**Kick-off: small waste sorting robot arm**

A recycling operator wants to replace hand pickers beside its belts. It runs the machines itself, two shifts a day, and pays for every repair. We will build a compact six-axis robot arm with its own gripper, 400 a year. The cost aim is €9,000 each, with tooling paid back within two years.

**Work**
- Reach 717 mm from the waist axis to the wrist centre.
- Carry 7 kg on the tool face, gripper included. Most items weigh less than 0.5 kg.
- Pick bottles and cans up to 70 mm across, and flat cartons lying on the belt.
- Waist, shoulder and elbow each turn at 270°/s or more with light waste.
- The waist turns at least 150° each way, from belt to chutes.

**Fit**
- The arm stands on existing posts with a 210 mm square top plate and four M10 screws on a 155 mm square. The foot must stay on the plate; cables may hang behind it.
- The tool face follows ISO 9409-1-31.5-4-M5, as other tools on site do.
- The cell supplies air at 0.5 MPa. Servo amplifiers for 200 V motors stand in a separate cabinet.
- Arm and gripper together weigh no more than 32 kg, so that two people can lift them onto a post.

**Surroundings and upkeep**
- Dust, glass fines and drink residue, with regular hosing down: the arm is to meet IP67.
- After a month without power the arm must still know its position, because a homing run over a loaded belt is not acceptable.
- Fitters must be able to change any drive wear part that needs regular renewal with the arm still on its post.

The way the joints are driven, the gripping principle, materials, processes and suppliers are open.

# The design

**What the belt asks of the joints**

1. **Load cases.** For the structure I take 7 kg at 3 g, about 210 N at the tool face. For the drives, the worst case is the arm stretched level. The tool face is then 330 + 335 + 80 = 745 mm from the shoulder axis, and the payload alone asks 7 × 9.81 × 0.745 = 51 N m. With links and gripper I estimate 107 N m. With 0.5 kg of waste instead it is about 107 − 51 + 4 = 60 N m, which is the two-shift duty.

2. **Link lengths.** The shoulder axis sits 50 mm ahead of the waist. The links are 330 and 335 mm, with a 35 mm offset at the elbow. Reach is 50 + 330 + √(335² + 35²) = 717 mm.

**Forks, so that cables can pass**

3. **Forked joints at shoulder, elbow and wrist.** A link hung on one side is simpler, but its cables must pass through the reducer, with bores of 29, 21 and 12 mm at these joints. In a fork, the reducer sits in the right tine and a hollow shaft in the left, with bores of 48, 48 and 35 mm. The hub's bearing slides on that shaft, so only the reducer sets the hub's sideways place.

4. **Motors beside the joints, on belts.** A 98 mm motor in line with the shoulder reducer would end 199 mm from the arm's middle. With a belt, the cover ends at 113 mm. The belt also adds ratio: at 80 to 1, the 1.27 N m motor gives 1.27 × 80 × 0.7 = 71 N m, too little. Pulleys of 40 and 26 teeth make it 123 to 1 and 109 N m.

5. **Strain wave reducers.** They are short, all but the flange's are hollow, and their crossed rollers carry the link. The shoulder needs size 25, good for 113 N m continuous; size 20 stops at 61.

| Axis | Needs, N m | Has, N m | Speed |
|---|---|---|---|
| Waist | no weight to lift | 70 | 370°/s |
| Shoulder | 107; about 110 with the full load in the claw | 109 | 310°/s |
| Elbow | 29 payload + about 18 links | 61 | 410°/s |
| Roll | about 8.5, wrist bent square; about 19 with the full load in the claw | 21 | 450°/s |
| Bend | about 8.5; about 19 with the full load in the claw | 21 | 450°/s |
| Flange | 4.1, load 60 mm off axis | 9 | 1,000°/s |

The full load in the claw sets the motor pulleys of roll and bend. The claw weighs about 1.2 kg, which leaves 5.8 kg for the item, 0.29 m from the bend axis: 5.8 × 9.81 × 0.29 = 16.5 N m, and claw and wrist add about 2.5. Pulleys of 24 teeth would give only 17.5 N m. With 20 teeth it is 0.3 × 50 × 40/20 × 0.7 = 21 N m, and both axes turn more slowly for it.

Every axis has a spring-applied brake. The shoulder's holds 1.3 × 123 = 160 N m, 1.5 times its full load.

**A waist that turns without winding up its cables**

6. **Hollow drive in the base.** A motor beside the waist would need a wider base, or the room behind it that connectors and battery fill. A frameless hollow motor hangs straight under its reducer instead. An acetal tube of 22 mm bore keeps the wires off the spinning shaft. Slip rings would allow endless turning, but the brief doesn't need it. The wires lie loose over 362 mm and twist.

7. **A stop that gives way.** A peg under the shoulder meets a buffered 15 mm pin at ±170.7°. The peak torque of 178 N m at 71 mm radius is 2.5 kN. With a 40 mm lever it puts about 300 MPa into the pin's root, which normalised C45 from 16 mm bar stands: it yields at 340. In a runaway the pin bends along a pocket and spares the casting.

**Castings for 400 a year**

8. **Sand-cast A356 in the T6 temper.** Steel dies for 13 cast shapes would have to be paid back by 800 arms, so the cost aim decides for sand patterns. Welded boxes would need a lot of fitting for these curved, cored links. Main walls are mostly 4.5 to 5 mm; wrist and covers have 3.5. Draft is mostly 1.5°, or 4° on the side covers, and machined faces get 2 mm of stock. The foundry does the heat treatment.

9. **Few kinds of motor.** Shoulder and elbow share a 400 W motor; the last three axes share one of 100 W. Roll and bend share a driven pulley. This serves cost and the operator's spares shelf.

**Keeping water and glass out**

10. **Seals at every joint.** Lip seals with dust lips close waist and roll, and the hollow-shaft side of shoulder, elbow and bend. On those three joints' other side, and at the flange, the reducers' own seals must do. At waist and roll the lip seals run on steel wear sleeves. An O-ring seals the nose. The long shoulder and upper arm covers press 2 mm foam to 1.3 mm, with a metal collar at each screw as the limit. The other covers use 1 mm NBR.

**Two ways to pick**

11. **Air claw.** An electric gripper would need a motor and its cable out at the tool. A 32 mm cylinder pulls 691 mm² × 0.5 MPa = 345 N. On 33 mm levers that gives about 80 N at each fingertip. The open tips stand 91 mm apart.

12. **Cup on its own cylinder.** Fingers can't get under a flat carton. A 30 mm cup moves 60 mm, from 42 mm above the open fingertips to 18 mm below them. At 70 kPa it holds up to 49 N.

13. **Valves on the forearm.** Only one air tube then passes through the joints. The four hoses to the tool loop over the wrist.

**How it is made**
- Six links and eight covers: sand cast, machined, painted.
- Motor housings, end shields, shafts, driven pulleys, hollow shafts, nose and flange: turned, then milled or drilled. Cable tubes and stop pin: turned.
- Motor plates, bottom plate, saddle lid, guide of the waist's cable tube, connector panel, valve plate and tool guard: laser cut, the last two also bent.
- Fingers: laser cut from plate, milled, hard anodised. Claw body and adapter: milled.
- Gaskets: die cut.
- Encoder boards and distribution board: FR4, etched and soldered.
- Bought: reducers, stators, rotors, brakes, bearings, seals, belts, motor pulleys, cylinders, valves, connectors.

**Order of assembly**
1. Build the belt-driven motors on the bench with plates and pulleys.
2. Bond the stop pin into the base and lower the waist drive in. Press in the seal, then bolt on the shoulder through its upper opening and push in the cable tube.
3. Set the upper arm in its fork and add reducer, hollow shaft, motor and belt. Do the same at the elbow.
4. Add roll drive, forearm and wrist.
5. Thread the harness at mid travel and tie it on both sides of each joint that it crosses.
6. Fit nose, last motor, reducer and flange.
7. Close panel, lids and covers; add valves and claw.

**Service.** Shoulder, elbow and bend belts lie under the right-hand covers; for the bend belt the valve plate comes off first. The roll belt comes out with its motor through the elbow's rear, but the forearm's wires and air tube run through its loop and must first be freed and drawn back. A joint with its belt off has lost its brake, so before the belt is slackened the waist is turned so that the arm will lie clear of the conveyor, and the empty arm is put where it can't fall. For the shoulder belt, the upper arm is laid back at creep speed onto its rear stop pad, with the forearm upright. Even stretched level, the empty arm's 107 − 51 = 56 N m would press on that pad, 117 mm from the axis, with only 480 N, about 4 MPa. For the other belts, forearm and wrist hang plumb, where they can swing a little but not drop. The encoders sit on the motors, so with the new belt on, the joint is set to zero again before the arm works.

**Check against the brief**
- Reach: met, 717 mm.
- 7 kg on the tool face: to be checked with weighed links; on the estimated masses the shoulder has only 2 N m to spare, though with the gripper on top of the 7 kg. With the full item in the claw, 0.945 m from the shoulder axis, it needs 56 + 5.8 × 9.81 × 0.945 = 110 N m stretched level and is 1 N m short: missed. As drawn, the arm may pass through that pose but waits there only on its brake; the controller slows the arm at full load. A motor pulley of 25 teeth would allow the reducer's 113 N m, at about 300°/s, but sets the motor 1.2 mm further out, so its seat has to move too; this must be settled with the weighed links. On the claw's line, 60 mm off the flange axis, the centre of a 7 kg load must sit within about 0.2 m of the tool face, or roll and bend are overloaded. Claw and full item together come close to this limit, at (5.8 × 0.2 + 1.2 × 0.08) / 7 = 0.18 m on estimated masses, so claw and wrist must be weighed too.
- Speed with light waste: met on rating at waist and elbow, 370 and 410°/s; not shown at the shoulder. It is rated 310°/s, but lifting the stretched arm at 270°/s takes 60 × 4.71 / 0.7 = 404 W from its 400 W motor, before acceleration. The motor's short-time torque at 5,540 rpm, or 5,760 with the 25-tooth pulley, has to be had from its maker.
- Waist travel: met, ±170°.
- 70 mm bottles and cans: the 91 mm opening takes them, but the hooks end only about 5 to 10 mm below their middle, so the hold is to be tested. Flat cartons: the cup reaches them; grip to be tested.
- Post and tool face: met; the foot is 190 mm square on the 210 mm plate, with 11 mm holes on 155 mm, and the flange has four M5 on a 31.5 mm circle.
- Air and motor supply: met; the claw's 345 N is reckoned at 0.5 MPa, and all six motors are for 200 V.
- Mass: met, 27 kg estimated with gripper.
- IP67: to be tested, above all where only a reducer's own seal keeps water out. Hosing needs a jet test of its own, which IP67 doesn't include.
- Two shifts: about 60 N m at the shoulder, against the reducer's life rating of 82 N m at 2,000 rpm; life to be tested.
- Position after a month: four AA cells keep the turn counts, for an estimated two years; to be tested.
- Upkeep on the post: met for the shoulder, elbow and bend belts, with the arm resting on its pad or hanging while the belt is off; for the roll belt, which has the harness running through it, to be tested. The harness is also a wearing part, twisted most at waist, roll and elbow; its renewal on the post is to be tested. So is that of the seals at shoulder, elbow and bend, which come out after the hollow shafts but encircle the harness. The waist and roll seals come out only once shoulder or forearm is unbolted, so for them the target is missed: grit can make them regular wear parts. A split wiper ring outside each seal, renewable in place, must take the grit instead. Its section and its seat have to be worked out: the castings stand only 1.5 mm apart there, the stop pin's pocket comes within 4 mm of the base's rim, and the valve plate's flat cuts into the forearm's. How well the ring spares the seal has to be tested.
- Cost: not costed; arm and patterns have to be priced against €9,000 and the two years' payback before release. Sand patterns, shared motors and flat laser-cut plates serve it.

**Trade-offs, and one weak spot I don't accept.** Renewing a bent waist pin or the waist's seal means lifting off the shoulder. The shoulder's pads aren't sized for a runaway at full speed, and that can't stay: pads and the casting behind them must stop the loaded arm before it breaks past its range and strikes someone. Scaled from the waist's 173 J at 370°/s, the energy is 173 × (310/370)² = about 120 J, before weight and motor add theirs, and the pads are only 3 mm thick. The pads' size, the force on the castings and the travel that thicker pads cost have to be worked out; until then this need is missed. The elbow's 6 mm pads need the same sums at 410°/s. The last three axes have no hard stops, so a runaway can tear harness or hoses; stops or safe limits in the control have to be settled too. If a shoulder or elbow belt snaps in work, the arm drops: how people are kept from under it must be agreed with the buyer. The controller also bars poses in which the offset claw, or the rolled forearm folded right back, would hit a link.

**To the buyer.** The model that follows doesn't yet have the wiper rings at waist and roll, shoulder stops that hold in a runaway, or the shoulder torque to hold a fully loaded claw stretched level. We won't release it until all three are settled.

design.py (build123d, millimetres) builds the pieces and their assembly, and ends with product, the parts list, where each made piece names the folder of its shop programs. Its other words: bodies: what moves as one, the first standing still; joins: how the copies of a body hold; joints: a tree, each at 0 in the pose drawn; stops: copies that meet at the end of a range; loops: pins that close a linkage; couples: gears, screws, belts and cables; order: each copy with the way it comes from, and how far; show: about six seconds of the product at work; stands: false if it is held, hung or bolted down; mounted: what a wall, door or bench holds; along: threaded on before the wire is fixed; yearly: how many are made in a year; spec: the ratings, loads, sizes and flows of such a product; drives: what moves each axis; tools: tool points with their payload; unit: two parts of one bought reducer or screw; harnesses: wires and cables with their ends, holds and runs, cut to length. Part 1 of 4:

FILE: design.py
"""Six-axis waste sorting arm, 717 mm reach and 7 kg payload, with a pneumatic claw."""
import math
from bisect import bisect
from collections import defaultdict, namedtuple
from functools import cache
from itertools import accumulate
from types import SimpleNamespace as Sizes

from build123d import *


# ---------------------------------------------------------------- axes and pose
J2_AT = (50, 330)  # forward of the waist, above the floor
UPPER_ARM, ELBOW_OFFSET, FOREARM, WRIST = 330, 35, 335, 80
SLEW, LEAN, DIP, BEND = 3, 37, 8.5, 83  # waist from the base's front, upper arm from upright, forearm below level, wrist

# ---------------------------------------------------------------- shop standards
WALL, COVER_WALL, ROOT, DRAFT, COVER_DRAFT, STOCK, PRINT = 4.5, 3.5, 3, 1.5, 4, 2, 15  # castings
GASKET, GASKET_GAP, SHEET, LEAD_IN = 1, 0.8, 3, 0.4
# The long covers seal on closed-cell foam. A collar round each screw stops them at 35 % squeeze, and the foam's 0.1 MPa bows them 0.01 mm
FOAM, FOAM_GAP, COVER_COLLAR, FOAM_BOSS = 2, 1.3, 7, 13.5
PITCH = {2: 0.4, 2.5: 0.45, 3: 0.5, 4: 0.7, 5: 0.8, 6: 1, 10: 1, 16: 1.5}
CLEARANCE = {2: 2.2, 2.5: 2.9, 3: 3.4, 4: 4.5, 5: 5.5, 6: 6.6, 10: 11}
COUNTERBORE = {3: 6.5, 4: 8, 5: 10, 6: 11}
CAP_HEAD = {2: (3.8, 1.5), 2.5: (4.5, 2), 3: (5.5, 2.5), 4: (7, 3), 5: (8.5, 4), 6: (10, 5)}  # ISO 4762: head, key
BUTTON_HEAD = {3: (5.7, 1.65, 2), 4: (7.6, 2.2, 2.5)}  # ISO 7380: head, height, key
HEX_HEAD_M3, STANDOFF_THREAD = (5.5, 2), {3: 6, 4: 10}  # ISO 4017: across flats, height; depth of a standoff's thread
NUT_M3, LOCK_NUT = (3, 5.5, 2.4), (6, 10, 3.2)  # ISO 4032, ISO 4035: thread, across flats, height
SLIP, GLUE_GAP, PRESS, RECESS = 0.02, 0.04, 0.02, 0.7  # play of a spigot, of a bonded seat; interference; depth of a reducer output's seat
COLLAR, FORK_PLAY = 2.5, 1.3  # height of the collar that centres a link on its reducer; gap between hub and tine
SLEEVE_WALL, ZERO_MARK = 0.28, (2, 1.2)  # wear sleeves under the seals' lips; dimples that line up when an axis is at zero
JIG_THREAD = 9  # depth of the threads that are drilled at a slant
RING_FIT, DOWEL_FIT, SEAL_LEAD = 0.01, 0.03, 1  # a bearing ring's interference or play; a dowel's interference; chamfer for a seal's lip
BARB, BARB_AT, WAVE_GAP = 0.25, 2.9, 0.5  # a liner's barb and its place; room for a bearing's wave washer


def polar(radius, angle, centre=(0, 0)):
    return centre[0] + radius * math.cos(math.radians(angle)), centre[1] + radius * math.sin(math.radians(angle))


def circle(diameter, count, start=0, centre=(0, 0)):
    return [polar(diameter / 2, start + 360 * k / count, centre) for k in range(count)]


def corners(u, v, centre=(0, 0)):
    return [(centre[0] + a * u / 2, centre[1] + b * v / 2) for a, b in ((1, 1), (-1, 1), (-1, -1), (1, -1))]


# ---------------------------------------------------------------- drives
# Strain wave units: the flange seats on z = 0, the output face is at z = out, the input end at z = -tail.
# Their gear sets are standard sizes: long ones in J1 to J4, a flat one in J5, and in J6 a cup whose input rides on the motor's shaft.
# Housings, collars, bolt circles and dowel holes are ordered to suit this arm
GEAR_25 = Sizes(od=115, flange=9, pcd=102, n=12, m=4, body=90, depth=27.5, out=21, tail=33.5, bore=29, shaft=35, in_d=48, in_pcd=41.5, ratio=80,
                out_d=76, out_pcd=57, out_at=range(0, 360, 30), out_m=4, out_deep=6, collar=44, dowel=(5, 12), dowel_at=75)
GEAR_20 = Sizes(od=95, flange=8, pcd=84, n=12, m=3, body=74, depth=25.5, out=19, tail=31.5, bore=21, shaft=26, in_d=34, in_pcd=27.5, ratio=80,
                out_d=62, out_pcd=46, out_at=range(0, 360, 45), out_m=4, out_deep=6, collar=35, dowel=(5, 12), dowel_at=67.5)
GEAR_17 = Sizes(od=84, flange=7, pcd=74, n=12, m=3, body=64, depth=28.5, out=20, tail=35.5, bore=19, shaft=24, in_d=32, in_pcd=25.5, ratio=50,
                out_d=54, out_pcd=40, out_at=range(0, 360, 30), out_m=3, out_deep=4.5, collar=33, dowel=(3, 8), dowel_at=75)
GEAR_20F = Sizes(od=74, flange=6, pcd=66, n=8, m=3, body=58, depth=5, out=20, tail=11, bore=12, shaft=18, in_d=32, in_pcd=25.5, ratio=50,
                 out_d=48, out_pcd=36, out_at=range(0, 360, 45), out_m=3, out_deep=6, collar=27, dowel=(3, 8), dowel_at=67.5)
GEAR_14S = Sizes(od=62, flange=7, pcd=55, n=6, m=3, body=48, depth=11, out=17, tail=13, bore=6, shaft=12, in_d=20, in_pcd=0, ratio=50,
                 out_d=36, out_pcd=29, out_at=(75, 105, 165, 195, 255, 285), out_m=3, out_deep=6, collar=21, dowel=(3, 8), dowel_at=22.5)
INPUT_SCREWS, INPUT_DEEP = 6, 4.5


def output_screws(g):
    return [polar(g.out_pcd / 2, angle) for angle in g.out_at]


def output_dowels(g, hand=1):
    """The collar centres a link and one dowel clocks it, so that it fits one way only."""
    return [polar(g.out_pcd / 2, hand * g.dowel_at)]


# Motors: the front face is z = 0, the housing ends at z = -length, then come brake and end shield.
MOTOR_400 = Sizes(od=60, front=12, length=65, stator=48, rotor=26, stack=42, hub=12, shaft=10, bearing=(10, 26, 8), lip=2,
                  brake=19, shield=14, tie_m=3, tie_pcd=54, tie="Screw M3x40", pilot=30, pcd=44, m=4, plate_r=38,
                  face_screw="Button screw M4x10", washer=(4.3, 12, 1), end_screw="Button screw M4x10", plug="JST VH 4", socket=(15.8, 8.5, 7))
MOTOR_100 = Sizes(od=44, front=7, length=41, stator=34, rotor=18, stack=26, hub=8, shaft=6, bearing=(6, 15, 5), lip=1,
                  brake=14, shield=11, tie_m=2.5, tie_pcd=39, tie="Screw M2.5x30", pilot=20, pcd=28, m=3, plate_r=30,
                  face_screw="Button screw M3x8", washer=(3.2, 9, 0.8), end_screw="Button screw M3x8", plug="JST XH 4", socket=(12.3, 5.7, 5))
MOTOR_WAIST = Sizes(od=82, front=44, length=71, stator=70, rotor=46, stack=18, hub=33, shaft=30, bearing=(30, 42, 7),
                    brake=16, shield=9, tie_m=3, tie_pcd=76, tie="Screw M3x30", plug="JST VH 4", socket=(15.8, 8.5, 7))
SHAFT_END, SHAFT_FLAT, PULLEY_AT, PULLEY_WIDE, PULLEY_WEB = 14.8, 0.5, 6, 11.5, 4
BRAKE_SOCKET, MAGNET, MOTOR_SETBACK = (5.8, 4.5, 4.5), (8, 3.5), 11
MAGNET_STUB, ROTOR_COLLAR = (3, 4), 2.5
ENCODER_D, ENCODER_SCREWS, BOARD, BOARD_SPACER = 33, circle(28, 2, 90), 1.6, (2.2, 4.5, 1)
TOOTHED_WASHER = {2.5: (2.7, 5.5, 0.4), 3: (3.2, 6, 0.4), 4: (4.3, 8, 0.5)}  # DIN 6798 A, pressed flat
WAIST_SLEEVE, WAIST_FLANGE, WAIST_BORE, ENCODER_RING, READER_SCREWS = 94, 4, 27, 41, [(29.5, -9), (29.5, 9)]
GUIDE_POSTS = circle(54, 2, 90)
BELT_WIDE = 9
# A pulley's groove and a belt's tooth are (depth, radius, radius where they meet the land); the groove's flanks open by GROOVE_FLARE
HTD_5 = Sizes(pitch=5, land=0.57, back=1.1, groove=(2.2, 1.6, 0.48), tooth=(2.06, 1.49, 0.43))
HTD_3 = Sizes(pitch=3, land=0.38, back=0.8, groove=(1.28, 0.91, 0.3), tooth=(1.17, 0.87, 0.25))
GROOVE_FLARE = 6


def belt_drive(form, teeth, driven, driver):
    """Pitch radii and centre distance of an endless belt on two pulleys."""
    r1, r2 = (n * form.pitch / (2 * math.pi) for n in (driven, driver))
    free = teeth * form.pitch - math.pi * (r1 + r2)
    apart = (free + math.sqrt(free ** 2 - 8 * (r1 - r2) ** 2)) / 4
    return Sizes(form=form, teeth=teeth, driven=driven, driver=driver, r1=r1, r2=r2, apart=apart, slant=math.asin((r1 - r2) / apart))


BELT_J2, BELT_J3 = belt_drive(HTD_5, 80, 40, 26), belt_drive(HTD_5, 93, 28, 26)
BELT_J4, BELT_J5 = belt_drive(HTD_3, 56, 40, 20), belt_drive(HTD_3, 104, 40, 20)

# Hollow shafts that carry the far side of a forked joint
PIVOT_55 = Sizes(bearing=(55, 72, 9), seal=5, opening=66, spigot=74, flange=94, thick=4, pcd=84, n=6, m=4, bore=48, seat=57)
PIVOT_40 = Sizes(bearing=(40, 52, 7), seal=5, opening=48, spigot=53, flange=70, thick=3, pcd=62, n=4, m=3, bore=35, seat=45)


def forked_joint(at, gear, pivot, motor, belt, toward, output, gap, lugs_at=(90, 180, 270)):
    """Levels across a forked joint, from the arm's middle plane: the reducer sits in the right tine, the pivot in the left."""
    tail = output + gear.out + gear.tail
    motor_at = polar(belt.apart, toward, at)
    return Sizes(at=at, gear=gear, pivot=pivot, motor=motor, belt=belt, toward=toward, output=output, gap=gap, hub=output + RECESS, far=gap - FORK_PLAY,
                 seat=output + gear.out - gear.flange, tail=tail, rim=tail - MOTOR_SETBACK, floor=gap + WALL, motor_at=motor_at,
                 lugs_at=lugs_at, lugs=[polar(motor.plate_r, toward + a, motor_at) for a in lugs_at])


J2 = forked_joint(J2_AT, GEAR_25, PIVOT_55, MOTOR_400, BELT_J2, 255.5, 46, 48, (125, 180, 305))  # its motor lies ahead of the waist's mouth, and the cables rise behind it
J3 = forked_joint((UPPER_ARM, 0), GEAR_20, PIVOT_55, MOTOR_400, BELT_J3, 174, 46, 48)
J5 = forked_joint((FOREARM, 0), GEAR_20F, PIVOT_40, MOTOR_100, BELT_J5, 180, 31, 38)

# ---------------------------------------------------------------- base
FOOT, FOOT_HIGH, FOOT_CORNER, FOOT_HOLES = 190, 14, 28, corners(155, 155)
BASE_HIGH, BASE_R = 175, (87, 82.5)
SHAFT_SEAL_D = 100  # shaft diameter
SHAFT_SEAL_OD = 120  # outer diameter, of the housing's bore
SHAFT_SEAL_W = 12  # width
SHAFT_SEAL_DUST = 1  # dust lips: 0 for type A, 1 for type AS
J1_SEAT, J1_SEAL, DECK = 142, (SHAFT_SEAL_D, SHAFT_SEAL_OD), 11
J1_OUTPUT = J1_SEAT + GEAR_25.out
# The waist's stop: a peg under the shoulder runs in a track and meets the buffer on a pin in the base at 170.7 degrees. The pin holds the drive's peak torque.
# In a runaway at full speed and load (173 J) it bends 32 degrees along its pocket at 280 N m, which takes 157 J while the brake takes 40, and is then renewed
STOP_RADIUS, STOP_TRACK, STOP_POCKET, STOP_SWEEP = 71, (12, 8.5), (16, 44), 19.5
STOP_PIN, STOP_BUFFER, STOP_PEG, PEG_OUT = (15, 40), (9, 13, 9), (10, 40), 9  # the pin and its seat's depth; the buffer's bore, outside and length
BASE_STOP, SHOULDER_STOP, TRACK_FLOOR, STOP_ROOT = [(STOP_RADIUS, 0)], [(-STOP_RADIUS, 0)], BASE_HIGH - STOP_TRACK[1], BASE_HIGH - STOP_POCKET[1]
STOP_ARC = [polar(STOP_RADIUS, angle) for angle in (-STOP_SWEEP, 0, STOP_SWEEP)]
BOX_BACK, BOX_WIDE, BOX_TOP = 95, 104, 172
BOTTOM_D, BOTTOM_SUNK, BOTTOM_SCREWS = 174, 6, circle(162, 12)
PANEL, PANEL_THICK, PANEL_AT, PANEL_WINDOW = (92, 150), 4, (0, 94), (70, 128)
PANEL_PITCH, PANEL_TOP_SCREW = (81, 139), 13  # a screw at each corner and one in each edge, the top one beside the socket
PANEL_SCREWS = [*corners(*PANEL_PITCH, PANEL_AT), *circle(PANEL_PITCH[0], 2, 0, PANEL_AT),
                (0, PANEL_AT[1] - PANEL_PITCH[1] / 2), (PANEL_TOP_SCREW, PANEL_AT[1] + PANEL_PITCH[1] / 2)]
SOCKET, SOCKET_HOLE, SOCKET_SCREWS = (43, 93), (30, 62), corners(32, 83)  # heavy-duty housing, size 10 B
SOCKET_AT, HOOD, HOOD_DEEP, HOOD_GLANDS = (-13, 114), (43, 86), 55, [(10, 50), (-10, 50)]  # the cables hang well clear of the battery lid
LATCH_AT, LATCH_PIVOT, LATCH_PEG, PEG_END = 22, (6.5, 4.5), (18, 8), SOCKET[0] / 2 + 2  # height and diameter of each
BATTERY_AT, BATTERY, BATTERY_SCREWS = (0, 48), (56, 33, 30), [(-32, 0), (32, 0)]
INLET_AT, EARTH_AT = (23, 149), (23, 136)
HUB_BOARD, HUB_BOARD_AT, HUB_BOARD_SCREWS, STANDOFF = (24, 62), (21, 98), [(0, -27), (0, 27)], 8
TIE_BAR, BASE_TIE = 6, (-58, 82)

# ---------------------------------------------------------------- shoulder
# Outlines are rings of circles (x, z, radius; hollow if negative). Rows are (place, from, to, half width, fullness).
EAR = [(*J2_AT, 69), (-12, 220, 40), (32, 208, 28)]
EAR_SCREWS = [polar(65, 128, J2_AT), polar(65, 14, J2_AT), (-37, 259.5), (-32.5, 190.5), (46, 188.5), (71, 235), (-8, 184)]
TURRET_FOOT = BASE_HIGH + 1.5
TURRET = [(TURRET_FOOT - STOCK, -81, 81, 81, 2), (200, -81, 81, 80, 2), (220, -73, 77, 79, 2.3), (238, -60, 60, 76, 3), (262, -48, 40, 72, 3.5)]
SADDLE_SLOPE = 11
SADDLE = Pos(0, 0, 251) * Rot(0, -SADDLE_SLOPE, 0)  # milled seat of the lid over the waist screws and the J2 plugs
SADDLE_SEAT, SADDLE_LID, SADDLE_LID_AT = (140, 92), (84, 88), (-2.5, 0)
SADDLE_OPENING = [(0, 0, 33), (-25, 21, 12), (-25, -21, 12)]
SADDLE_SCREWS = [(x, side * y) for x, y in ((32, 22), (-3, 39), (-39.5, 30)) for side in (1, -1)]
TURRET_RIB, TURRET_RIB_AT = 18, (68, 230)  # half-round rib inside the wall that J2's front pad lands on
SHOULDER_TIE, EAR_POSTS = (-37, 200), [(12, 260)]
PLUG_WINDOW = [(-21, 218, 21), (*J2.motor_at, MOTOR_400.od / 2 + 2)]  # in the left ear, for the cables and a hand

# ---------------------------------------------------------------- upper arm
TINE_R = 59
ARM_SIDE = [(*J3.motor_at, 49), (190, -293, -260), (*J3.at, TINE_R), (185, -333.5, 400)]
ARM_SCREWS = [polar(45, a, J3.motor_at) for a in (112, 240)] + [polar(TINE_R - 4, a, J3.at) for a in (-100, -10, 85)]
ARM_HUB = 60
ARM_NECK = [(-ARM_HUB, -ARM_HUB, ARM_HUB, 45, 6), (30, -54, 62, 45, 6), (62, -44, 63, 45, 5.5), (96, -36, 64, 46, 5), (132, -31, 64, 66, 4.5), (168, -28, 62, 78, 4.5)]
ARM_CROTCH = (124, 17, 80)  # centre and radius of the fork's bottom
FORK_TIE, ARM_POSTS = (120, 0), [(212, 16), (256, 16)]
ARM_PLUGS = [(84, 36), (90, 10), (84, -16)]
STOP_PAD, ELBOW_PAD = (12, 3, 4), (20, 6, 6)  # diameter, height and stud of the pads that catch J2 and J3 just past their ranges
ARM_STOPS = [Pos(117, 0, 66), Pos(92, 0, -38) * Rot(0, 170, 0)]
ARM_RIB_PITCH, ARM_RIB_DEEP = 12, 18  # a pair of cross ribs inside the wall behind each J2 pad
# The elbow's stop: a lug on its far side swings round the left tine, into a notch with a pad at either end of its travel
ELBOW_SWING, LUG_RADIUS, LUG_ANGLE, LUG, LUG_TOP = (120, -160), 70, 5, (16, 22), 68
NOTCH_END, NOTCH_REACH = LUG[1] / 2 + 1.2 + ELBOW_PAD[1], (100, 83)
LUG_ENDS = [(way, Pos(UPPER_ARM, 0, 0) * Rot(0, -swing - LUG_ANGLE, 0)) for way, swing in zip((1, -1), ELBOW_SWING)]
ELBOW_STOPS = [place * Pos(LUG_RADIUS + 1, LUG_TOP - 9, way * NOTCH_END) * Rot(0, 90 + 90 * way, 0) for way, place in LUG_ENDS]

# ---------------------------------------------------------------- elbow
ELBOW_SIDE = [(-33, 51, 32), (-17, 14, 60), (-39, -8, 36), (4, -4, 41), (78, -55, -40), (125, 15, 30), (125, 53, 30)]
ELBOW_HALF, ELBOW_EDGE, ELBOW_FRONT, ELBOW_SPLIT = 46, 24, 80, 41
J4_AT, J4_SEAT, J4_WALL, J4_SEAL, J4_TOWARD = (0, ELBOW_OFFSET), 61, 9, (70, 85, 7), 252
J4_OUTPUT, J4_TAIL = J4_SEAT + GEAR_17.out, J4_SEAT - GEAR_17.tail
J4_MOTOR_AT, J4_PLATE = polar(BELT_J4.apart, J4_TOWARD, J4_AT), J4_TAIL - 9.5
J4_LUGS, J4_POST, POST_LONG = [(-24, 64), (-27, -29), (14, -29)], (23, 19), 45
ELBOW_SCREWS = [(22, 77.5), (-22, 77.5), (-22, -39.5), (22, -39.5)]

# ---------------------------------------------------------------- forearm
FOREARM_SIDE = [(*J5.motor_at, 45.5), (*J5.at, 44)]
FOREARM_SCREWS = [polar(40.8, a, J5.at) for a in (-22.5, 22.5)] + [polar(41.5, a, J5.motor_at) for a in (140, 220)] + [(290, 40.5), (290, -40.5)]
FOREARM_ROOT = ELBOW_FRONT + 1.5
FOREARM_NECK = [(FOREARM_ROOT - STOCK, -47, 47, 46, 2), (130, -47, 47, 46, 2.1), (180, -46, 46, 45.5, 3.5), (228, -43, 43, 42, 5)]  # round where it rolls between the tines
FOREARM_CROTCH, FOREARM_TIE, END_CAP, END_CAP_AT = (196, 0, 79), (187, -28), (47, 7), 263
TOWER = [(180, 30, 10), (196, 30, 10), (194, 68, 8), (184, 68, 8)]  # carries the tool socket
TOWER_HALF, TOWER_TOP, TOOL_SOCKET_AT, AIR_AT, AIR_TOP = 19, 74, (189, 0), (146, 0), 48.5
PLATE_FLAT, PLATE_FLAT_SCREWS, SPACER = 43, [(104, 10), (122, 2)], 18

# ---------------------------------------------------------------- wrist
WRIST_SIDE = [(-29, 20, 17), (-29, -20, 17), (5, -17, 20), (52, -15, 15), (52, 15, 15), (5, 17, 20)]
WRIST_HALF, WRIST_EDGE, WRIST_FRONT, WRIST_SPLIT, WRIST_SCREWS = 31, 12, 36, 28, corners(38, 62)
J6_SEAT, NOSE_SPIGOT, WRIST_TIE, WRIST_BAR = 54, 49, (14.6, 26.5), 5
NOSE_RING, NOSE_RING_AT, NOSE_GROOVE = (47, 1), -2.5, (47.5, 1.3)  # O-ring on the nose's spigot; root and width of its groove
FLANGE_THICK = WRIST - J6_SEAT - GEAR_14S.out
FLANGE_D, FLANGE_RECESS, FLANGE_THREADS, FLANGE_DOWEL = 40, 20, circle(31.5, 4, 45), [(15.75, 0)]  # ISO 9409-1-31.5-4-M5
FLANGE_SCREWS, J6_SHAFT_END = output_screws(GEAR_14S), WRIST_FRONT + SHAFT_END - J6_SEAT

# Side covers: outline, joint, screws, posts for cable clamps, thread, height, edge radius, the link's screw bosses, the gasket free and squeezed,
# and the boss round the joint, which runs into the link's wall
EAR_COVER = Sizes(side=EAR, joint=J2, screws=EAR_SCREWS, posts=EAR_POSTS, m=4, high=22, edge=18, boss=FOAM_BOSS, gasket=FOAM, gap=FOAM_GAP, joint_boss=134)
ARM_COVER = Sizes(side=ARM_SIDE, joint=J3, screws=ARM_SCREWS, posts=ARM_POSTS, m=4, high=22, edge=16, boss=FOAM_BOSS, gasket=FOAM, gap=FOAM_GAP, joint_boss=114)
FOREARM_COVER = Sizes(side=FOREARM_SIDE, joint=J5, screws=FOREARM_SCREWS, posts=[], m=3, high=22, edge=18, boss=7.5, gasket=GASKET, gap=GASKET_GAP, joint_boss=87)
COVER_GRIP = {3: 6, 4: 7.5}

# ---------------------------------------------------------------- valves and claw
VALVE_PLATE = [(92, 44), (92, -16), (145, -48), (334, -48), (334, 46), (268, 46), (264, 80), (248, 80), (248, 44)]
VALVE_PLATE_AT = J5.rim + GASKET_GAP + COVER_GRIP[3] + SPACER
WING, WING_AT, WING_HOLE, HOSE_LEAN = (20, 30), (240, 64), 23, 22  # bent out for the clamp that leads the hoses over the forearm
JOGGLE, JOGGLE_AT, JOGGLE_RADIUS = VALVE_PLATE_AT - PLATE_FLAT, 170, 3.5  # the plate's tail lies on the forearm and folds with it between the tines
TAIL_SLOT = 1  # the tail's holes are drawn out by this, for the scatter of the joggle's two bends
VALVES, VALVES_AT, VALVE_SCREWS = (48, 40, 30), (254, -16), [(-28, 0), (28, 0)]
EJECTOR, EJECTOR_AT, EJECTOR_SCREWS = (18, 50, 20), (196, 4), [(-13, 0), (13, 0)]
JUNCTION, JUNCTION_AT, JUNCTION_SCREWS = (26, 46, 20), (311, -8), [(-17, 0), (17, 0)]
ADAPTER, ADAPTER_WIDE, ADAPTER_THICK, CLAW_X = (-84, 24), 48, 10, -60
GUARD_LONG, GUARD_LEG, GUARD_BACK, THIN, GUARD_SCREWS = 166, 57, 29, 2, [(-21, -5), (2, -5)]
GUARD_BEVEL = 38  # the legs are cut back where a finger swings past
GUARD_STAYS = [(10, -88), (6, -149)]
GUARD_CLAMP_AT = (-1, -61)  # holds the hoses near the flange's axis, so that they follow its two turns
CYLINDER, CYLINDER_LONG, CYLINDER_CAP, CYLINDER_SCREWS, STROKE = 47, 98, 20, corners(32.5, 32.5), 25  # bore 32; the screw pattern is that of ISO 15552, the body shorter
CLAW_TOP = -ADAPTER_THICK - CYLINDER_LONG
CLAW_BODY, CLAW_FLANGE, CLAW_CHEEKS, CLAW_SLOT, CLAW_BRIDGE = (80, 47, 56), 8, 28, 15.4, (30, 5)
FINGER_PIVOT, FINGER_THICK, FINGER_LONG, FINGER_HOOK, PIN = (33, -28), 15, 66, 7, 6
CLAW_SHUT = STROKE - 1  # the fingertips meet before the piston reaches its cap
FINGER_SWING, FINGER_SHUT = (math.degrees(math.atan(travel / FINGER_PIVOT[0])) for travel in (STROKE / 2, CLAW_SHUT - STROKE / 2))
FINGER_LEVER, FINGER_SLOT, EYE = 3.75, (-32.5, -35.5), (14, 7)
ROLLER, FINGER_BUSH = (PIN + SLIP, 10, 4), (PIN + 0.05, 8, FINGER_THICK)
# The cup has a slim cylinder of its own on the claw's far side: drawn in, it is clear of a bottle; pushed out, it stands past the fingertips
LIFTER, LIFTER_ENDS, LIFTER_BORE, LIFTER_PISTON, LIFTER_ROD, CUP_STROKE = (26, 18), (-17, 96), 12, (78, 86), 6, 60
LIFTER_SCREWS, LIFTER_PORT = [(-9, -CLAW_FLANGE / 2), (9, -CLAW_FLANGE / 2)], (0, 90)
HOLDER, HOLDER_TOP, HOLDER_PORT = (14, 14, 18), LIFTER_ENDS[0] - 2, (0, -9.5)


# ================================================================ shapes
RIGHT, LEFT = "-Y", "+Y"
AXES = {"X": ((1, 0, 0), (0, 1, 0), (0, 0, 1)), "Y": ((0, 1, 0), (1, 0, 0), (0, 0, 1)), "Z": ((0, 0, 1), (1, 0, 0), (0, 1, 0))}
ON_END = (Align.CENTER, Align.CENTER, Align.MIN)
CENTRE = [(0, 0)]


def spot(up, point=(0, 0), level=0):
    """The place at a point of the face that looks toward up, level out from the origin."""
    normal, u, v = map(Vector, AXES[up[1]])
    normal *= int(up[0] + "1")
    return Plane(u * point[0] + v * point[1] + normal * level, x_dir=u, z_dir=normal).location


def opposite(up):
    return ("+" if up[0] == "-" else "-") + up[1]


def rods(up, points, diameter, low, high, mode=Mode.ADD):
    """Round bosses or holes between two levels."""
    with Locations(*[spot(up, point, low) for point in points]):
        Cylinder(diameter / 2, high - low, align=ON_END, mode=mode)


def pads(up, points, diameter, low, high, mode=Mode.ADD):
    """Round cast pads with draft; the diameter is that at the top."""
    with Locations(*[spot(up, point, low) for point in points]):
        Cone(diameter / 2 + (high - low) * math.tan(math.radians(DRAFT)), diameter / 2, high - low, align=ON_END, mode=mode)


def beyond(up, level, mode=Mode.SUBTRACT):
    """All that lies past a plane."""
    with Locations(spot(up, level=level)):
        Box(1000, 1000, 500, align=ON_END, mode=mode)


def outline(lobes, inset=0):
    """The face inside a ring of circles, taken counter-clockwise and joined by their tangents."""
    turns = []
    for (x0, y0, r0), (x1, y1, r1) in zip(lobes, lobes[1:] + lobes[:1]):
        turns.append(math.degrees(math.atan2(y1 - y0, x1 - x0) - math.acos((r0 - r1) / math.hypot(x1 - x0, y1 - y0))))
    arcs = []
    for (x, y, r), start, end in zip(lobes, turns[-1:] + turns, turns):
        swept = (end - start) % 360 - (360 if r < 0 else 0)
        arcs.append([polar(r - inset, start + swept * k / 2, (x, y)) for k in range(3)])
    with BuildSketch() as sketch:
        with BuildLine():
            for arc, following in zip(arcs, arcs[1:] + arcs[:1]):
                ThreePointArc(*arc)
                Line(arc[2], following[0])
        make_face()
    return sketch.face() if sketch.face().normal_at().Z > 0 else -sketch.face()


def drafted(lobes, low, high, true_at, inset=0, edge=0, angle=DRAFT, side=RIGHT):
    """An outline drawn out sideways with draft, true to size at one level, with its far edge rounded. No side: both."""
    with BuildPart() as part:
        with BuildSketch(Plane.XZ.offset(low)):
            add(outline(lobes, inset - (true_at - low) * math.tan(math.radians(angle))))
        extrude(amount=high - low, dir=(0, -1, 0))
        draft(part.faces().sort_by(Axis.Y)[1:-1], Plane.XZ.offset(low), angle)
        if edge:
            fillet(part.faces().sort_by(Axis.Y)[0].edges(), edge)
        if side != RIGHT:
            mirror(about=Plane.XZ, mode=Mode.REPLACE if side else Mode.ADD)
    return part.part


def cross_section(x, low, high, half, fullness):
    """A rounded section, from an ellipse at fullness 2 to nearly square at 6, that leans in from the parting by the draft."""
    middle, reach, edges = (low + high) / 2, (high - low) / 2, []
    lean = min(math.tan(math.radians(DRAFT)) * half, 0.6 * reach)
    turns = [k * math.pi / 400 for k in range(401)]
    rise = [math.sin(t) ** (2 / fullness) if 0 < k < 400 else 0 for k, t in enumerate(turns)]
    for wide in (half, -half):
        fine = [Vector(x, middle + (reach - lean * r) * math.copysign(abs(math.cos(t)) ** (2 / fullness), math.cos(t)), wide * r)
                for t, r in zip(turns, rise)]
        run = [0, *accumulate((b - a).length for a, b in zip(fine, fine[1:]))]
        marks = [(bisect(run, s := run[-1] * k / 12) - 1, s) for k in range(1, 12)]
        points = [fine[0], *(fine[i] + (fine[i + 1] - fine[i]) * ((s - run[i]) / (run[i + 1] - run[i])) for i, s in marks), fine[-1]]
        ways = [Vector(0, -lean, way * wide).normalized() * (run[-1] / 12) for way in (1, -1)]
        edges.append(Edge.make_spline(points, ways, parameters=list(range(13)), scale=False))
    return Wire(edges)


def evenly(rows, count):
    """Rows at even steps, on curves that pass through the given ones without overshooting."""
    gaps = [math.hypot(b[0] - a[0], max(abs(v - u) for u, v in zip(a[1:4], b[1:4]))) for a, b in zip(rows, rows[1:])]
    rates = [[(v - u) / h for u, v in zip(a, b)] for a, b, h in zip(rows, rows[1:], gaps)]
    slopes = [rates[0], *([2 * p * q / (p + q) if p * q > 0 else 0 for p, q in zip(a, b)] for a, b in zip(rates, rates[1:])), rates[-1]]
    for i in range(count):
        s, k = i * sum(gaps) / (count - 1), 0
        while k < len(gaps) - 1 and s > gaps[k]:
            s, k = s - gaps[k], k + 1
        t, h = s / gaps[k], gaps[k]
        yield [(1 + 2 * t) * (1 - t) ** 2 * a + t * (1 - t) ** 2 * h * p + t * t * (3 - 2 * t) * b + t * t * (t - 1) * h * q
               for a, b, p, q in zip(rows[k], rows[k + 1], slopes[k], slopes[k + 1])]


def sculpted(rows, wall=0, barrel=0, at=Plane.XZ):
    """A smooth body lofted through rows, or with a wall the room inside it. A barrel of that radius closes its first end."""
    rows = [(x, low + wall, high - wall, half - wall, n) for x, low, high, half, n in rows]
    if barrel:
        x, low, high, half, n = rows[0]
        rows = [(x + barrel - (barrel - wall) * math.sqrt(1 - f * f), low * f, high * f, half * (1 - 0.8 * (1 - f) ** 4), n)
                for f in (0.12, 0.2, 0.3, 0.4, 0.5, 0.6, 0.7, 0.8, 0.87, 0.93, 0.97, 0.99, 1)] + rows[1:]
    return Solid.make_loft([at * cross_section(*row) for row in evenly(rows, 22 if barrel else 9)])


# A machined feature: kind, the way its face looks, points on that face, size, and the levels between which it is cut.
# A seat is bored to H7; a far seat is bored from the other side, in line with the seat there. A land is a face that leaves a collar at each point.
Cut = namedtuple("Cut", "name kind up at d top bottom")


def tapped(name, up, at, size, top, deep):
    return Cut(name, "tap", up, at, size, top, top - deep)


def tapped_through(name, up, at, size, top, bottom):
    return Cut(name, "tap", up, at, size, top, bottom - 2.5 * PITCH[size])


def clear_holes(name, up, at, size, top, bottom):
    return Cut(name, "drill", up, at, CLEARANCE[size], top, bottom - 0.5)


def zero_mark(up, at, level):
    return Cut("zero mark", "mark", up, [at], ZERO_MARK[0], level + 1, level - ZERO_MARK[1])


def output_holes(up, g, top, bottom, hand=1):
    """The holes of a link for the screws and the dowel of its reducer; a reducer that faces left has its dowel on the other hand."""
    return [clear_holes("output screws", up, output_screws(g), g.out_m, top, bottom),
            Cut("output dowel", "ream", up, output_dowels(g, hand), g.dowel[0] + SLIP, top, bottom - 0.5)]


def machine(cuts):
    """Cuts faces, pockets, bores and holes into the part that is being built."""
    for _, kind, up, at, d, top, bottom in cuts:
        if kind in ("face", "pocket"):
            (u0, v0), (u1, v1) = at
            with BuildSketch(spot(up, ((u0 + u1) / 2, (v0 + v1) / 2), bottom)) as area:
                RectangleRounded(u1 - u0, v1 - v0, d / 2) if d else Rectangle(u1 - u0, v1 - v0)
            extrude(area.sketch, top - bottom, mode=Mode.SUBTRACT)
        elif kind == "spigot":
            with BuildSketch(spot(up, at[0], bottom)) as area:
                Circle(d[1] / 2)
                Circle(d[0] / 2, mode=Mode.SUBTRACT)
            extrude(area.sketch, top - bottom, mode=Mode.SUBTRACT)
            end = Plane(spot(up, at[0], top))
            with BuildSketch(Plane(end.origin, end.x_dir, -end.y_dir)) as corner:
                Polygon((d[0] / 2 - SEAL_LEAD, 0), (d[0] / 2 + 1, -SEAL_LEAD - 1), (d[0] / 2 + 1, 0), align=None)
            revolve(corner.sketch, Axis(end.origin, end.z_dir), mode=Mode.SUBTRACT)
        elif kind == "track":
            with BuildSketch(spot(up, at[0], bottom)) as area:
                Circle(d[0] + d[1] / 2)
                Circle(d[0] - d[1] / 2, mode=Mode.SUBTRACT)
            extrude(area.sketch, top - bottom, mode=Mode.SUBTRACT)
        elif kind == "arc":
            with BuildSketch(spot(up, level=bottom)) as area:
                SlotArc(Edge.make_three_point_arc(*at), d)
            extrude(area.sketch, top - bottom, mode=Mode.SUBTRACT)
        elif kind == "land":
            with BuildPart() as waste:
                beyond(up, bottom, Mode.ADD)
                rods(up, at, d[0], bottom, top, Mode.SUBTRACT)
            add(waste.part, mode=Mode.SUBTRACT)
        elif kind == "notch":
            with BuildSketch(Plane(spot(up, level=bottom))) as area:
                for start, end in zip(at[::2], at[1::2]):
                    start, end = ((spot(up).inverse() * spot(up, p)).position for p in (start, end))
                    SlotCenterPoint((start + end) / 2, end, d)
            extrude(area.sketch, top - bottom, mode=Mode.SUBTRACT)
        elif kind == "tap":
            rods(up, at, d, bottom, top, Mode.SUBTRACT)
            rods(up, at, d - PITCH[d], bottom - 2 * PITCH[d], top, Mode.SUBTRACT)
        else:
            rods(up, at, d[1] if kind == "back face" else d, bottom, top, Mode.SUBTRACT)
            if kind in ("seat", "far seat") and top - bottom > 1.5:
                with Locations(spot(up, at[0], top - LEAD_IN)):
                    Cone(d / 2, d / 2 + LEAD_IN, LEAD_IN, align=ON_END, mode=Mode.SUBTRACT)


def steps(start, *lengths, inside=False):
    """The (radius, z) line of a row of (diameter, end) steps, with a lead-in on every corner that stands out."""
    way, line = 1 if inside else -1, []
    for k, (d, end) in enumerate(lengths):
        before, after = (way * (lengths[j][0] - d) / 2 if 0 <= j < len(lengths) else 1 for j in (k - 1, k + 1))
        first, last = (min(LEAD_IN, step / 4 + 0.15, (end - start) / 3) if step > 0.3 and d else 0 for step in (before, after))
        ramp = 1 if abs(before) < 0.1 else 0  # a change of fit is a short taper
        line += [(d / 2 + way * first, start), (d / 2, start + first)] if first else [(d / 2, start + ramp)]
        line += [(d / 2, end - last), (d / 2 + way * last, end)] if last else [(d / 2, end)]
        start = end
    return line


def turned(start, outside, inside=(), cuts=(), grooves=()):
    """A lathe part about z: its outer and inner steps, what is milled or drilled afterwards, and grooves as (root, width, place)."""
    return Sizes(outside=steps(start, *outside), inside=steps(start, *(inside or [(0, outside[-1][1])]), inside=True), cuts=list(cuts), grooves=grooves, bell=0)


def revolved(shape):
    with BuildPart() as part:
        with BuildSketch(Plane.XZ):
            if shape.bell:
                with BuildLine():
                    Polyline(*shape.inside[-2::-1], *shape.outside, shape.inside[-1])
                    RadiusArc(*shape.inside[-2:], shape.bell)
                make_face()
            else:
                Polygon(*shape.outside, *shape.inside[::-1], align=None)
            for root, wide, z in shape.grooves:
                with Locations((root / 2, z)):
                    Rectangle(root, wide, align=(Align.MIN, Align.CENTER), mode=Mode.SUBTRACT)
        revolve(axis=Axis.Z)
        machine(shape.cuts)
    return part.part


def ring(bore, outside, wide):
    with BuildPart() as part:
        Cylinder(outside / 2, wide, align=ON_END)
        if bore:
            Hole(bore / 2)
    return part.part


# ================================================================ castings
def side_pocket(cover, side):
    """The room in one tine, out to its core print, round the bosses for joint, cover screws, motor plate and cable clamps"""
    joint = cover.joint
    seat, top = joint.seat if side == RIGHT else joint.pivot.seat, joint.rim + STOCK
    with BuildPart() as room:
        add(drafted(cover.side, joint.floor, top + PRINT, joint.rim, WALL, side=side))
        fillet(room.faces().sort_by(Axis.Y)[-1 if side == RIGHT else 0].edges(), ROOT)
        rods(side, [joint.at], cover.joint_boss, joint.floor - 1, seat + STOCK, Mode.SUBTRACT)
        pads(side, cover.screws, cover.boss, joint.floor - 1, top, Mode.SUBTRACT)
        if side == RIGHT:
            with BuildSketch(spot(side, joint.motor_at, joint.floor - 1)):
                with Locations(*[Rot(0, 0, joint.toward + a) * Pos(joint.motor.plate_r + 7, 0) for a in joint.lugs_at]):
                    SlotCenterToCenter(14, 11)
            extrude(amount=top - joint.floor + 1, mode=Mode.SUBTRACT)
        elif cover.posts:
            pads(side, cover.posts, 8, joint.floor - 1, top, Mode.SUBTRACT)
    return room.part


def fork_gap(crotch, half):
    """The space between two tines, with a rounded bottom that blends into both."""
    x, z, radius = crotch
    with BuildPart() as gap:
        with Locations((x + 30, 0, z)):
            Box(300, 2 * half, 260, align=(Align.MIN, Align.CENTER, Align.CENTER))
        rods(RIGHT, [(x, z)], 2 * radius, -half, half, Mode.SUBTRACT)
        fillet(gap.edges().filter_by(GeomType.CIRCLE), 10)
    return gap.part


def motor_bay(cover, crotch):
    """The room across a link for the motor, below the fork's bottom"""
    joint = cover.joint
    with BuildPart() as room:
        add(drafted(cover.side, 0, joint.floor + 1, joint.rim, WALL + 0.5, side=None))
        rods(RIGHT, [crotch[:2]], 2 * (crotch[2] - WALL), -joint.rim, joint.rim, Mode.INTERSECT)
    return room.part


def tine_cuts(cover):
    """What is machined in the two tines of a fork"""
    j = cover.joint
    gear, pivot, at = j.gear, j.pivot, [j.at]
    box = outline(cover.side, -3).bounding_box()
    cuts = []
    for side in (RIGHT, LEFT):
        cuts += [Cut("cover face", "face", side, [(box.min.X, box.min.Y), (box.max.X, box.max.Y)], 0, j.rim + STOCK + 1, j.rim),
                 tapped("cover threads", side, cover.screws, cover.m, j.rim, 9)]
    if cover.posts:
        cuts.append(tapped("cable clamp threads", LEFT, cover.posts, 3, j.rim, 7))
    return cuts + [
        Cut("reducer flange seat", "bore", RIGHT, at, gear.od + 1, j.rim, j.seat),
        Cut("reducer bore", "seat", RIGHT, at, gear.body, j.seat, j.gap - 1),
        tapped_through("reducer threads", RIGHT, circle(gear.pcd, gear.n, 0, j.at), gear.m, j.seat, j.gap),
        tapped("motor plate threads", RIGHT, j.lugs, j.motor.m, j.rim, 9),
        Cut("pivot flange seat", "bore", LEFT, at, pivot.flange + 2, j.rim, pivot.seat),
        Cut("pivot bore", "far seat", LEFT, at, pivot.spigot, pivot.seat, j.gap - 1),
        tapped_through("pivot threads", LEFT, circle(pivot.pcd, pivot.n, 180 / pivot.n, j.at), pivot.m, pivot.seat, j.gap)]


def hub_cuts(j, wall):
    """What is machined in the hub that turns between the tines; the pilot is bored in line with the bearing's seat"""
    gear, pivot = j.gear, j.pivot
    reach, ledge = pivot.bearing[1] / 2 + 8, j.far - pivot.seal - pivot.bearing[2]
    return [*[Cut("hub face", "face", side, [(-reach, -reach), (reach, reach)], 0, level + STOCK + 1, level) for side, level in ((RIGHT, j.hub), (LEFT, j.far))],
            Cut("output seat", "bore", RIGHT, CENTRE, gear.out_d + 0.6, j.hub, j.output),
            Cut("output pilot", "far seat", RIGHT, CENTRE, gear.collar, j.output, j.output - wall - STOCK - 0.5),
            *output_holes(RIGHT, gear, j.output, j.output - wall - STOCK, hand=-1),
            Cut("bearing seat", "seat", LEFT, CENTRE, pivot.bearing[1] - PRESS, j.far, ledge),
            Cut("opening", "bore", LEFT, CENTRE, pivot.opening, ledge, ledge - 4),
            Cut("seat of the output screws", "bore", LEFT, CENTRE, gear.out_pcd + 8, wall + STOCK + 0.5 - j.output, wall - j.output)]


def hub_bosses(j, wall, shoulder):
    """Takes the bosses for reducer output and bearing out of a hub's core"""
    rods(RIGHT, CENTRE, j.gear.out_d + 2, j.output - wall - STOCK, j.hub, Mode.SUBTRACT)
    rods(LEFT, CENTRE, j.pivot.bearing[1] + 9, j.far - j.pivot.seal - j.pivot.bearing[2] - shoulder, j.far, Mode.SUBTRACT)


def hub_prints(j):
    """Core prints through both faces of a hub."""
    with BuildPart() as prints:
        pads(RIGHT, CENTRE, j.gear.shaft - 3, 0, j.hub + STOCK + PRINT)
        pads(LEFT, CENTRE, j.pivot.opening - 6, 0, j.far + STOCK + PRINT)
    return prints.part


def stop_seats(places):
    with Locations(*places):
        Cylinder(STOP_PAD[0] / 2 + 1, WALL, align=(Align.CENTER, Align.CENTER, Align.MAX))


def casting(skin, cores, cuts, *slanted):
    """slanted: the places and the size of threads that are drilled in a jig."""
    with BuildPart() as part:
        add(skin)
        for core in cores:
            add(core, mode=Mode.SUBTRACT)
        machine(cuts)
        for places, thread in slanted:
            with Locations(*places):
                Hole(thread / 2, JIG_THREAD)
    return part.part


# ---------------------------------------------------------------- base
@cache
def base_skin():
    with BuildPart() as skin:
        with BuildSketch(Plane.XY.offset(-STOCK)):
            with Locations((-BOX_BACK / 2 - 2.6, 0)):
                RectangleRounded(BOX_BACK + 5.2, BOX_WIDE + 9, 10)
        extrude(amount=BOX_TOP + STOCK, taper=1.1)
        with Locations((0, 0, -STOCK)):
            Cone(*BASE_R, BASE_HIGH + 2 * STOCK, align=ON_END)
        fillet([edge for edge in skin.edges(Select.NEW) if edge.length > BOX_TOP], 2 * ROOT)
        with BuildSketch(Plane.XY.offset(-STOCK)):
            RectangleRounded(FOOT, FOOT, FOOT_CORNER)
        extrude(amount=FOOT_HIGH + STOCK, taper=3)
        with BuildSketch(Plane.XZ):  # blend into the foot
            with Locations((BASE_R[0] - 1.4, FOOT_HIGH - 1)):
                Rectangle(5, 5, align=Align.MIN)
            with Locations((BASE_R[0] + 4.4, FOOT_HIGH + 4.8)):
                Circle(5, mode=Mode.SUBTRACT)
        revolve(axis=Axis.Z)
    return skin.part


def base_prints():
    with BuildPart() as prints:
        pads("-Z", CENTRE, 144, STOCK, STOCK + PRINT)
        pads("+Z", CENTRE, J1_SEAL[1] - 2 * STOCK - 3, J1_SEAT - WAIST_FLANGE + STOCK, BASE_HIGH + STOCK + PRINT)
    return prints.part


@cache
def base_core():
    """The room for the waist drive, under the deck that carries it"""
    deck, sleeve, roof = J1_SEAT - WAIST_FLANGE, J1_SEAL[1] / 2 + WALL, BASE_HIGH - 6
    throat = WAIST_SLEEVE / 2 - STOCK
    with BuildPart() as core:
        with BuildSketch(Plane.XZ) as half:
            Polygon((0, -STOCK), (72, -STOCK), (72, 16), (BASE_R[0] - WALL - 0.5, 22), (BASE_R[1] - WALL, roof), (sleeve, roof),
                    (sleeve, deck - DECK), (throat, deck - DECK), (throat, deck + STOCK), (0, deck + STOCK), align=None)
            fillet([v for v in half.vertices() if v.X > throat + 1 and v.Y > 20], 4)
        revolve(axis=Axis.Z)
        with BuildSketch(spot("-X", PANEL_AT, sleeve + 2)):
            RectangleRounded(BOX_WIDE - 6, 2 * (BOX_TOP - WALL - PANEL_AT[1]), 8)
        extrude(amount=BOX_BACK - sleeve - 10)
        with Locations((0, 0, TRACK_FLOOR - WALL)):
            add(ring(J1_SEAL[1], 2 * BASE_R[1] - 3, 2 * WALL), mode=Mode.SUBTRACT)
        with BuildSketch(Plane.XY.offset(STOP_ROOT - 6)):
            SlotArc(Edge.make_three_point_arc(*STOP_ARC), STOP_POCKET[0] + 2 * WALL)
        extrude(amount=STOP_POCKET[1], dir=(0, 0, 1), mode=Mode.SUBTRACT)
        pads("-Z", BASE_STOP, STOP_PIN[0] + 2 * WALL + 2, -STOP_ROOT + 5, STOP_PIN[1] + 8 - STOP_ROOT, Mode.SUBTRACT)
        rods(LEFT, [BASE_TIE], TIE_BAR, 26, BASE_R[0], Mode.SUBTRACT)  # a headed peg for the cable tie, just behind the panel
        rods(LEFT, [BASE_TIE], TIE_BAR + 4, 23, 27, Mode.SUBTRACT)
        add(base_prints())
    return core.part


BASE_CUTS = [
    Cut("mounting face", "face", "-Z", [(-BOX_BACK - 9, -FOOT / 2 - 1), (FOOT / 2 + 1, FOOT / 2 + 1)], 0, STOCK + 1, 0),
    Cut("recess of the bottom plate", "bore", "-Z", CENTRE, BOTTOM_D + 1, 0, -BOTTOM_SUNK),
    tapped("bottom plate threads", "-Z", BOTTOM_SCREWS, 3, -BOTTOM_SUNK, 6.5),
    clear_holes("anchor holes", "-Z", FOOT_HOLES, 10, 0, -FOOT_HIGH),
    Cut("top face", "face", "+Z", [(-BASE_R[0], -BASE_R[0]), (BASE_R[0], BASE_R[0])], 0, BASE_HIGH + STOCK + 1, BASE_HIGH),
    Cut("seal bore and deck", "seat", "+Z", CENTRE, J1_SEAL[1], BASE_HIGH, J1_SEAT - WAIST_FLANGE),
    Cut("drive bore", "seat", "+Z", CENTRE, WAIST_SLEEVE, J1_SEAT - WAIST_FLANGE, J1_SEAT - WAIST_FLANGE - DECK - 1),
    tapped_through("drive threads", "+Z", circle(GEAR_25.pcd, GEAR_25.n), 4, J1_SEAT - WAIST_FLANGE, J1_SEAT - WAIST_FLANGE - DECK),
    Cut("stop track", "track", "+Z", CENTRE, (STOP_RADIUS, STOP_TRACK[0]), BASE_HIGH, TRACK_FLOOR),
    Cut("pocket of the stop pin", "arc", "+Z", STOP_ARC, STOP_POCKET[0], BASE_HIGH, STOP_ROOT),
    Cut("seat of the stop pin", "ream", "+Z", BASE_STOP, STOP_PIN[0], STOP_ROOT, STOP_ROOT - STOP_PIN[1]),
    Cut("drain of track and pocket", "drill", "+X", [(12, STOP_ROOT + 2.2)], 4, BASE_R[1] + 2, STOP_RADIUS + 4),
    zero_mark("+X", (0, BASE_HIGH - 4), BASE_R[1]),
    Cut("panel face", "face", "-X", [(-BOX_WIDE / 2 - 6, -1), (BOX_WIDE / 2 + 6, BASE_HIGH)], 0, BOX_BACK + 6, BOX_BACK),
    Cut("panel window", "pocket", "-X", corners(*PANEL_WINDOW, PANEL_AT)[2::-2], 9, BOX_BACK, BOX_BACK - 9),
    tapped_through("panel threads", "-X", [(-u, v) for u, v in PANEL_SCREWS], 4, BOX_BACK, BOX_BACK - 8)]


def make_base():
    return casting(base_skin(), [base_core()], BASE_CUTS)


WAIST_STOP = turned(-STOP_PIN[1], [(STOP_PIN[0] - GLUE_GAP, TRACK_FLOOR - STOP_ROOT), (STOP_BUFFER[0], TRACK_FLOOR - STOP_ROOT + STOP_BUFFER[2])])


# ---------------------------------------------------------------- shoulder
UPRIGHT = Plane((0, 0, 0), x_dir=(0, 0, 1), z_dir=(0, 1, 0))


@cache
def turret():
    with BuildPart() as body:
        add(sculpted(TURRET, at=UPRIGHT))
        with Locations(SADDLE * Pos(0, 0, STOCK)):
            Box(300, 300, 60, align=ON_END, mode=Mode.SUBTRACT)
        rods("+Z", CENTRE, J1_SEAL[0] + 2 * STOCK, J1_OUTPUT - RECESS - STOCK, TURRET_FOOT)
    return body.part


@cache
def shoulder_skin():
    with BuildPart() as skin:
        add(drafted(EAR, J2.gap, J2.rim + STOCK, J2.rim))
        fillet(skin.faces().sort_by(Axis.Y)[-1].edges(), ROOT)
        mirror(about=Plane.XZ)
        add(turret())
    return skin.part


@cache
def shoulder_core():
    """The motor tunnel, the well over the waist screws and the rooms in both ears"""
    with BuildPart() as core:
        add(sculpted(TURRET, WALL + 0.5, at=UPRIGHT))
        with Locations((0, 0, TURRET_FOOT + 5.5)):
            Box(200, 2 * J2.gap - 2, 100, align=ON_END, mode=Mode.INTERSECT)
        with Locations(SADDLE * Pos(0, 0, -6)):
            Box(300, 300, 60, align=ON_END, mode=Mode.SUBTRACT)
        rods("+Z", CENTRE, J1_SEAL[0] - 14, J1_OUTPUT + 7 + STOCK, TURRET_FOOT + 12)
        rods("+Z", CENTRE, 2 * SADDLE_OPENING[0][2] - 1, TURRET_FOOT, SADDLE.position.Z + 10 + PRINT)
        with BuildSketch(Plane.XY.offset(SADDLE.position.Z + 11)):
            add(outline(SADDLE_OPENING))
        extrude(amount=-30)
        pads("+Z", SHOULDER_STOP, 2 * STOP_PEG[0], TURRET_FOOT, TURRET_FOOT + STOP_PEG[1], Mode.SUBTRACT)
        rods(RIGHT, [SHOULDER_TIE], TIE_BAR, -J2.gap, J2.gap, Mode.SUBTRACT)
        rods(RIGHT, [TURRET_RIB_AT], TURRET_RIB, -J2.gap, J2.gap, Mode.SUBTRACT)
        add(drafted(PLUG_WINDOW, J2.gap - 6, J2.floor + 1, J2.floor + 1, side=LEFT))
        for side in (RIGHT, LEFT):
            add(side_pocket(EAR_COVER, side))
        rods(RIGHT, [J2.motor_at], MOTOR_400.od + 3, -J2.floor - 1, J2.rim + STOCK)
    return core.part


SADDLE_CUT = Cut("seat of the saddle lid", "lane", "+Z", corners(*SADDLE_SEAT)[2::-2], 0, STOCK + 1, 0)
SADDLE_THREADS = [SADDLE * Pos(*at) for at in SADDLE_SCREWS]

SHOULDER_CUTS = tine_cuts(EAR_COVER) + [
    Cut("spigot face", "face", "-Z", corners(110, 110)[2::-2], 0, RECESS + STOCK + 1 - J1_OUTPUT, RECESS - J1_OUTPUT),
    Cut("seat of the wear sleeve", "spigot", "-Z", CENTRE, (J1_SEAL[0], 166), RECESS - J1_OUTPUT, -TURRET_FOOT),
    Cut("output seat", "bore", "-Z", CENTRE, GEAR_25.out_d + 0.6, RECESS - J1_OUTPUT, -J1_OUTPUT),
    Cut("output pilot", "seat", "-Z", CENTRE, GEAR_25.collar, -J1_OUTPUT, -J1_OUTPUT - BARB_AT),
    Cut("liner bore", "seat", "-Z", CENTRE, GEAR_25.shaft + 5, -J1_OUTPUT - BARB_AT, -J1_OUTPUT - 10),
    Cut("seat of the output screws", "back face", "-Z", CENTRE, (GEAR_25.shaft + 5, GEAR_25.out_pcd + 8), -J1_OUTPUT - 7, -J1_OUTPUT - 10),
    *output_holes("-Z", GEAR_25, -J1_OUTPUT, -J1_OUTPUT - 9),
    Cut("seat of the stop peg", "ream", "-Z", SHOULDER_STOP, STOP_PEG[0] - DOWEL_FIT, -TURRET_FOOT, PEG_OUT - STOP_PEG[1] - TURRET_FOOT),
    zero_mark("+X", (0, TURRET_FOOT + 8.5), 79.6), zero_mark("+Z", (J2_AT[0], J2.gap + 4), J2_AT[1] + EAR[0][2] + 0.9)]


def make_shoulder():
    with BuildPart() as stock:
        with Locations(SADDLE):
            Box(*SADDLE_SEAT, SADDLE_CUT.top, align=ON_END)
    return casting(shoulder_skin(), [shoulder_core(), stock.part], SHOULDER_CUTS, (SADDLE_THREADS, 3))


# ---------------------------------------------------------------- upper arm
@cache
def arm_skin():
    with BuildPart() as skin:
        add(sculpted(ARM_NECK, barrel=ARM_HUB))
        add(drafted(ARM_SIDE, 0, J3.rim + STOCK, J3.rim, side=None))
        for side in (RIGHT, LEFT):
            pads(side, CENTRE, 84, 30, J2.hub + STOCK)
        stop_seats(ARM_STOPS)
    return skin.part


def lug_notches(wall=0):
    """The two notches in the left tine, or with a wall the metal round them, which is three times as thick behind a pad."""
    with BuildPart() as notches:
        for (way, place), reach in zip(LUG_ENDS, NOTCH_REACH):
            with BuildSketch(place * spot(LEFT, (reach - 30, way * (NOTCH_END + 3 * wall - 40)), J3.gap - 1)):
                RectangleRounded(60 + 2 * wall, 80, 2 + wall)
            extrude(amount=LUG_TOP + 3 + wall - (J3.gap - 1))
        rods(LEFT, [J3.at], 2 * (TINE_R + 1.2 - wall), 0, J3.rim, Mode.SUBTRACT)
    return notches.part


def arm_gap():
    return fork_gap(ARM_CROTCH, J3.gap) + lug_notches()


@cache
def arm_core():
    """The cable way from the hub, the motor bay and the rooms in both tines"""
    with BuildPart() as core:
        add(sculpted(ARM_NECK, WALL, ARM_HUB))
        beyond("+X", J3.motor_at[0] - 12)
        for side in (RIGHT, LEFT):
            beyond(side, J3.floor - 2)
        hub_bosses(J2, 7, 3)
        add(hub_prints(J2))
        add(motor_bay(ARM_COVER, ARM_CROTCH))
        rods(RIGHT, [FORK_TIE], TIE_BAR, -J3.floor, J3.floor, Mode.SUBTRACT)
        with BuildSketch(*[pad * spot(RIGHT) for pad in ARM_STOPS]):
            with GridLocations(ARM_RIB_PITCH, 0, 2, 1):
                SlotOverall(2 * ARM_RIB_DEEP, WALL, rotation=90)
        extrude(amount=J3.floor, both=True, mode=Mode.SUBTRACT)
        for side in (RIGHT, LEFT):
            add(side_pocket(ARM_COVER, side))
        add(lug_notches(WALL), mode=Mode.SUBTRACT)
    return core.part


ARM_CUTS = tine_cuts(ARM_COVER) + hub_cuts(J2, 7) + [
    *[tapped_through("fixture holes", side, ARM_PLUGS, 6, J2.hub, 39) for side in (RIGHT, LEFT)],
    zero_mark(LEFT, (71, 0), 45), zero_mark("-Z", (UPPER_ARM, J3.gap + 4), TINE_R + 0.8)]


def make_upper_arm():
    return casting(arm_skin(), [arm_gap(), arm_core()], ARM_CUTS, (ARM_STOPS, STOP_PAD[2]), (ELBOW_STOPS, ELBOW_PAD[2]))


# ---------------------------------------------------------------- elbow
def elbow_body(wall=0):
    return drafted(ELBOW_SIDE, 0, ELBOW_HALF - wall, ELBOW_HALF, wall, ELBOW_EDGE - wall, side=None)


@cache
def elbow_skin():
    with BuildPart() as skin:
        add(elbow_body())
        for side in (RIGHT, LEFT):
            pads(side, CENTRE, 78, 25, J3.hub + STOCK)
        with BuildSketch(Rot(0, -LUG_ANGLE, 0) * spot(LEFT, (LUG_RADIUS, 0), ELBOW_HALF - 8)):
            RectangleRounded(LUG[0] + 1, LUG[1] + 1, ROOT)
        extrude(amount=LUG_TOP + 8 - ELBOW_HALF, taper=DRAFT)
        beyond("+X", ELBOW_FRONT + STOCK)
        beyond("-X", ELBOW_SPLIT + STOCK)
    return skin.part


@cache
def elbow_core():
    """The room for the forearm's roll drive, open to the rear"""
    with BuildPart() as core:
        add(elbow_body(WALL))
        beyond("+X", J4_SEAT - J4_WALL)
        hub_bosses(J3, 7, 3)
        rods("+X", J4_LUGS, 11, J4_PLATE - STOCK, J4_SEAT, Mode.SUBTRACT)
        rods("-X", ELBOW_SCREWS, 9, ELBOW_SPLIT - 14, ELBOW_SPLIT + STOCK + 1, Mode.SUBTRACT)
        rods("+X", [J4_AT], GEAR_17.body - 2 * STOCK, J4_TAIL + 10, ELBOW_FRONT)
        rods("+X", [J4_AT], J4_SEAL[1] - 2 * STOCK, J4_SEAT + STOCK, ELBOW_FRONT + PRINT)
        add(hub_prints(J3))
    return core.part
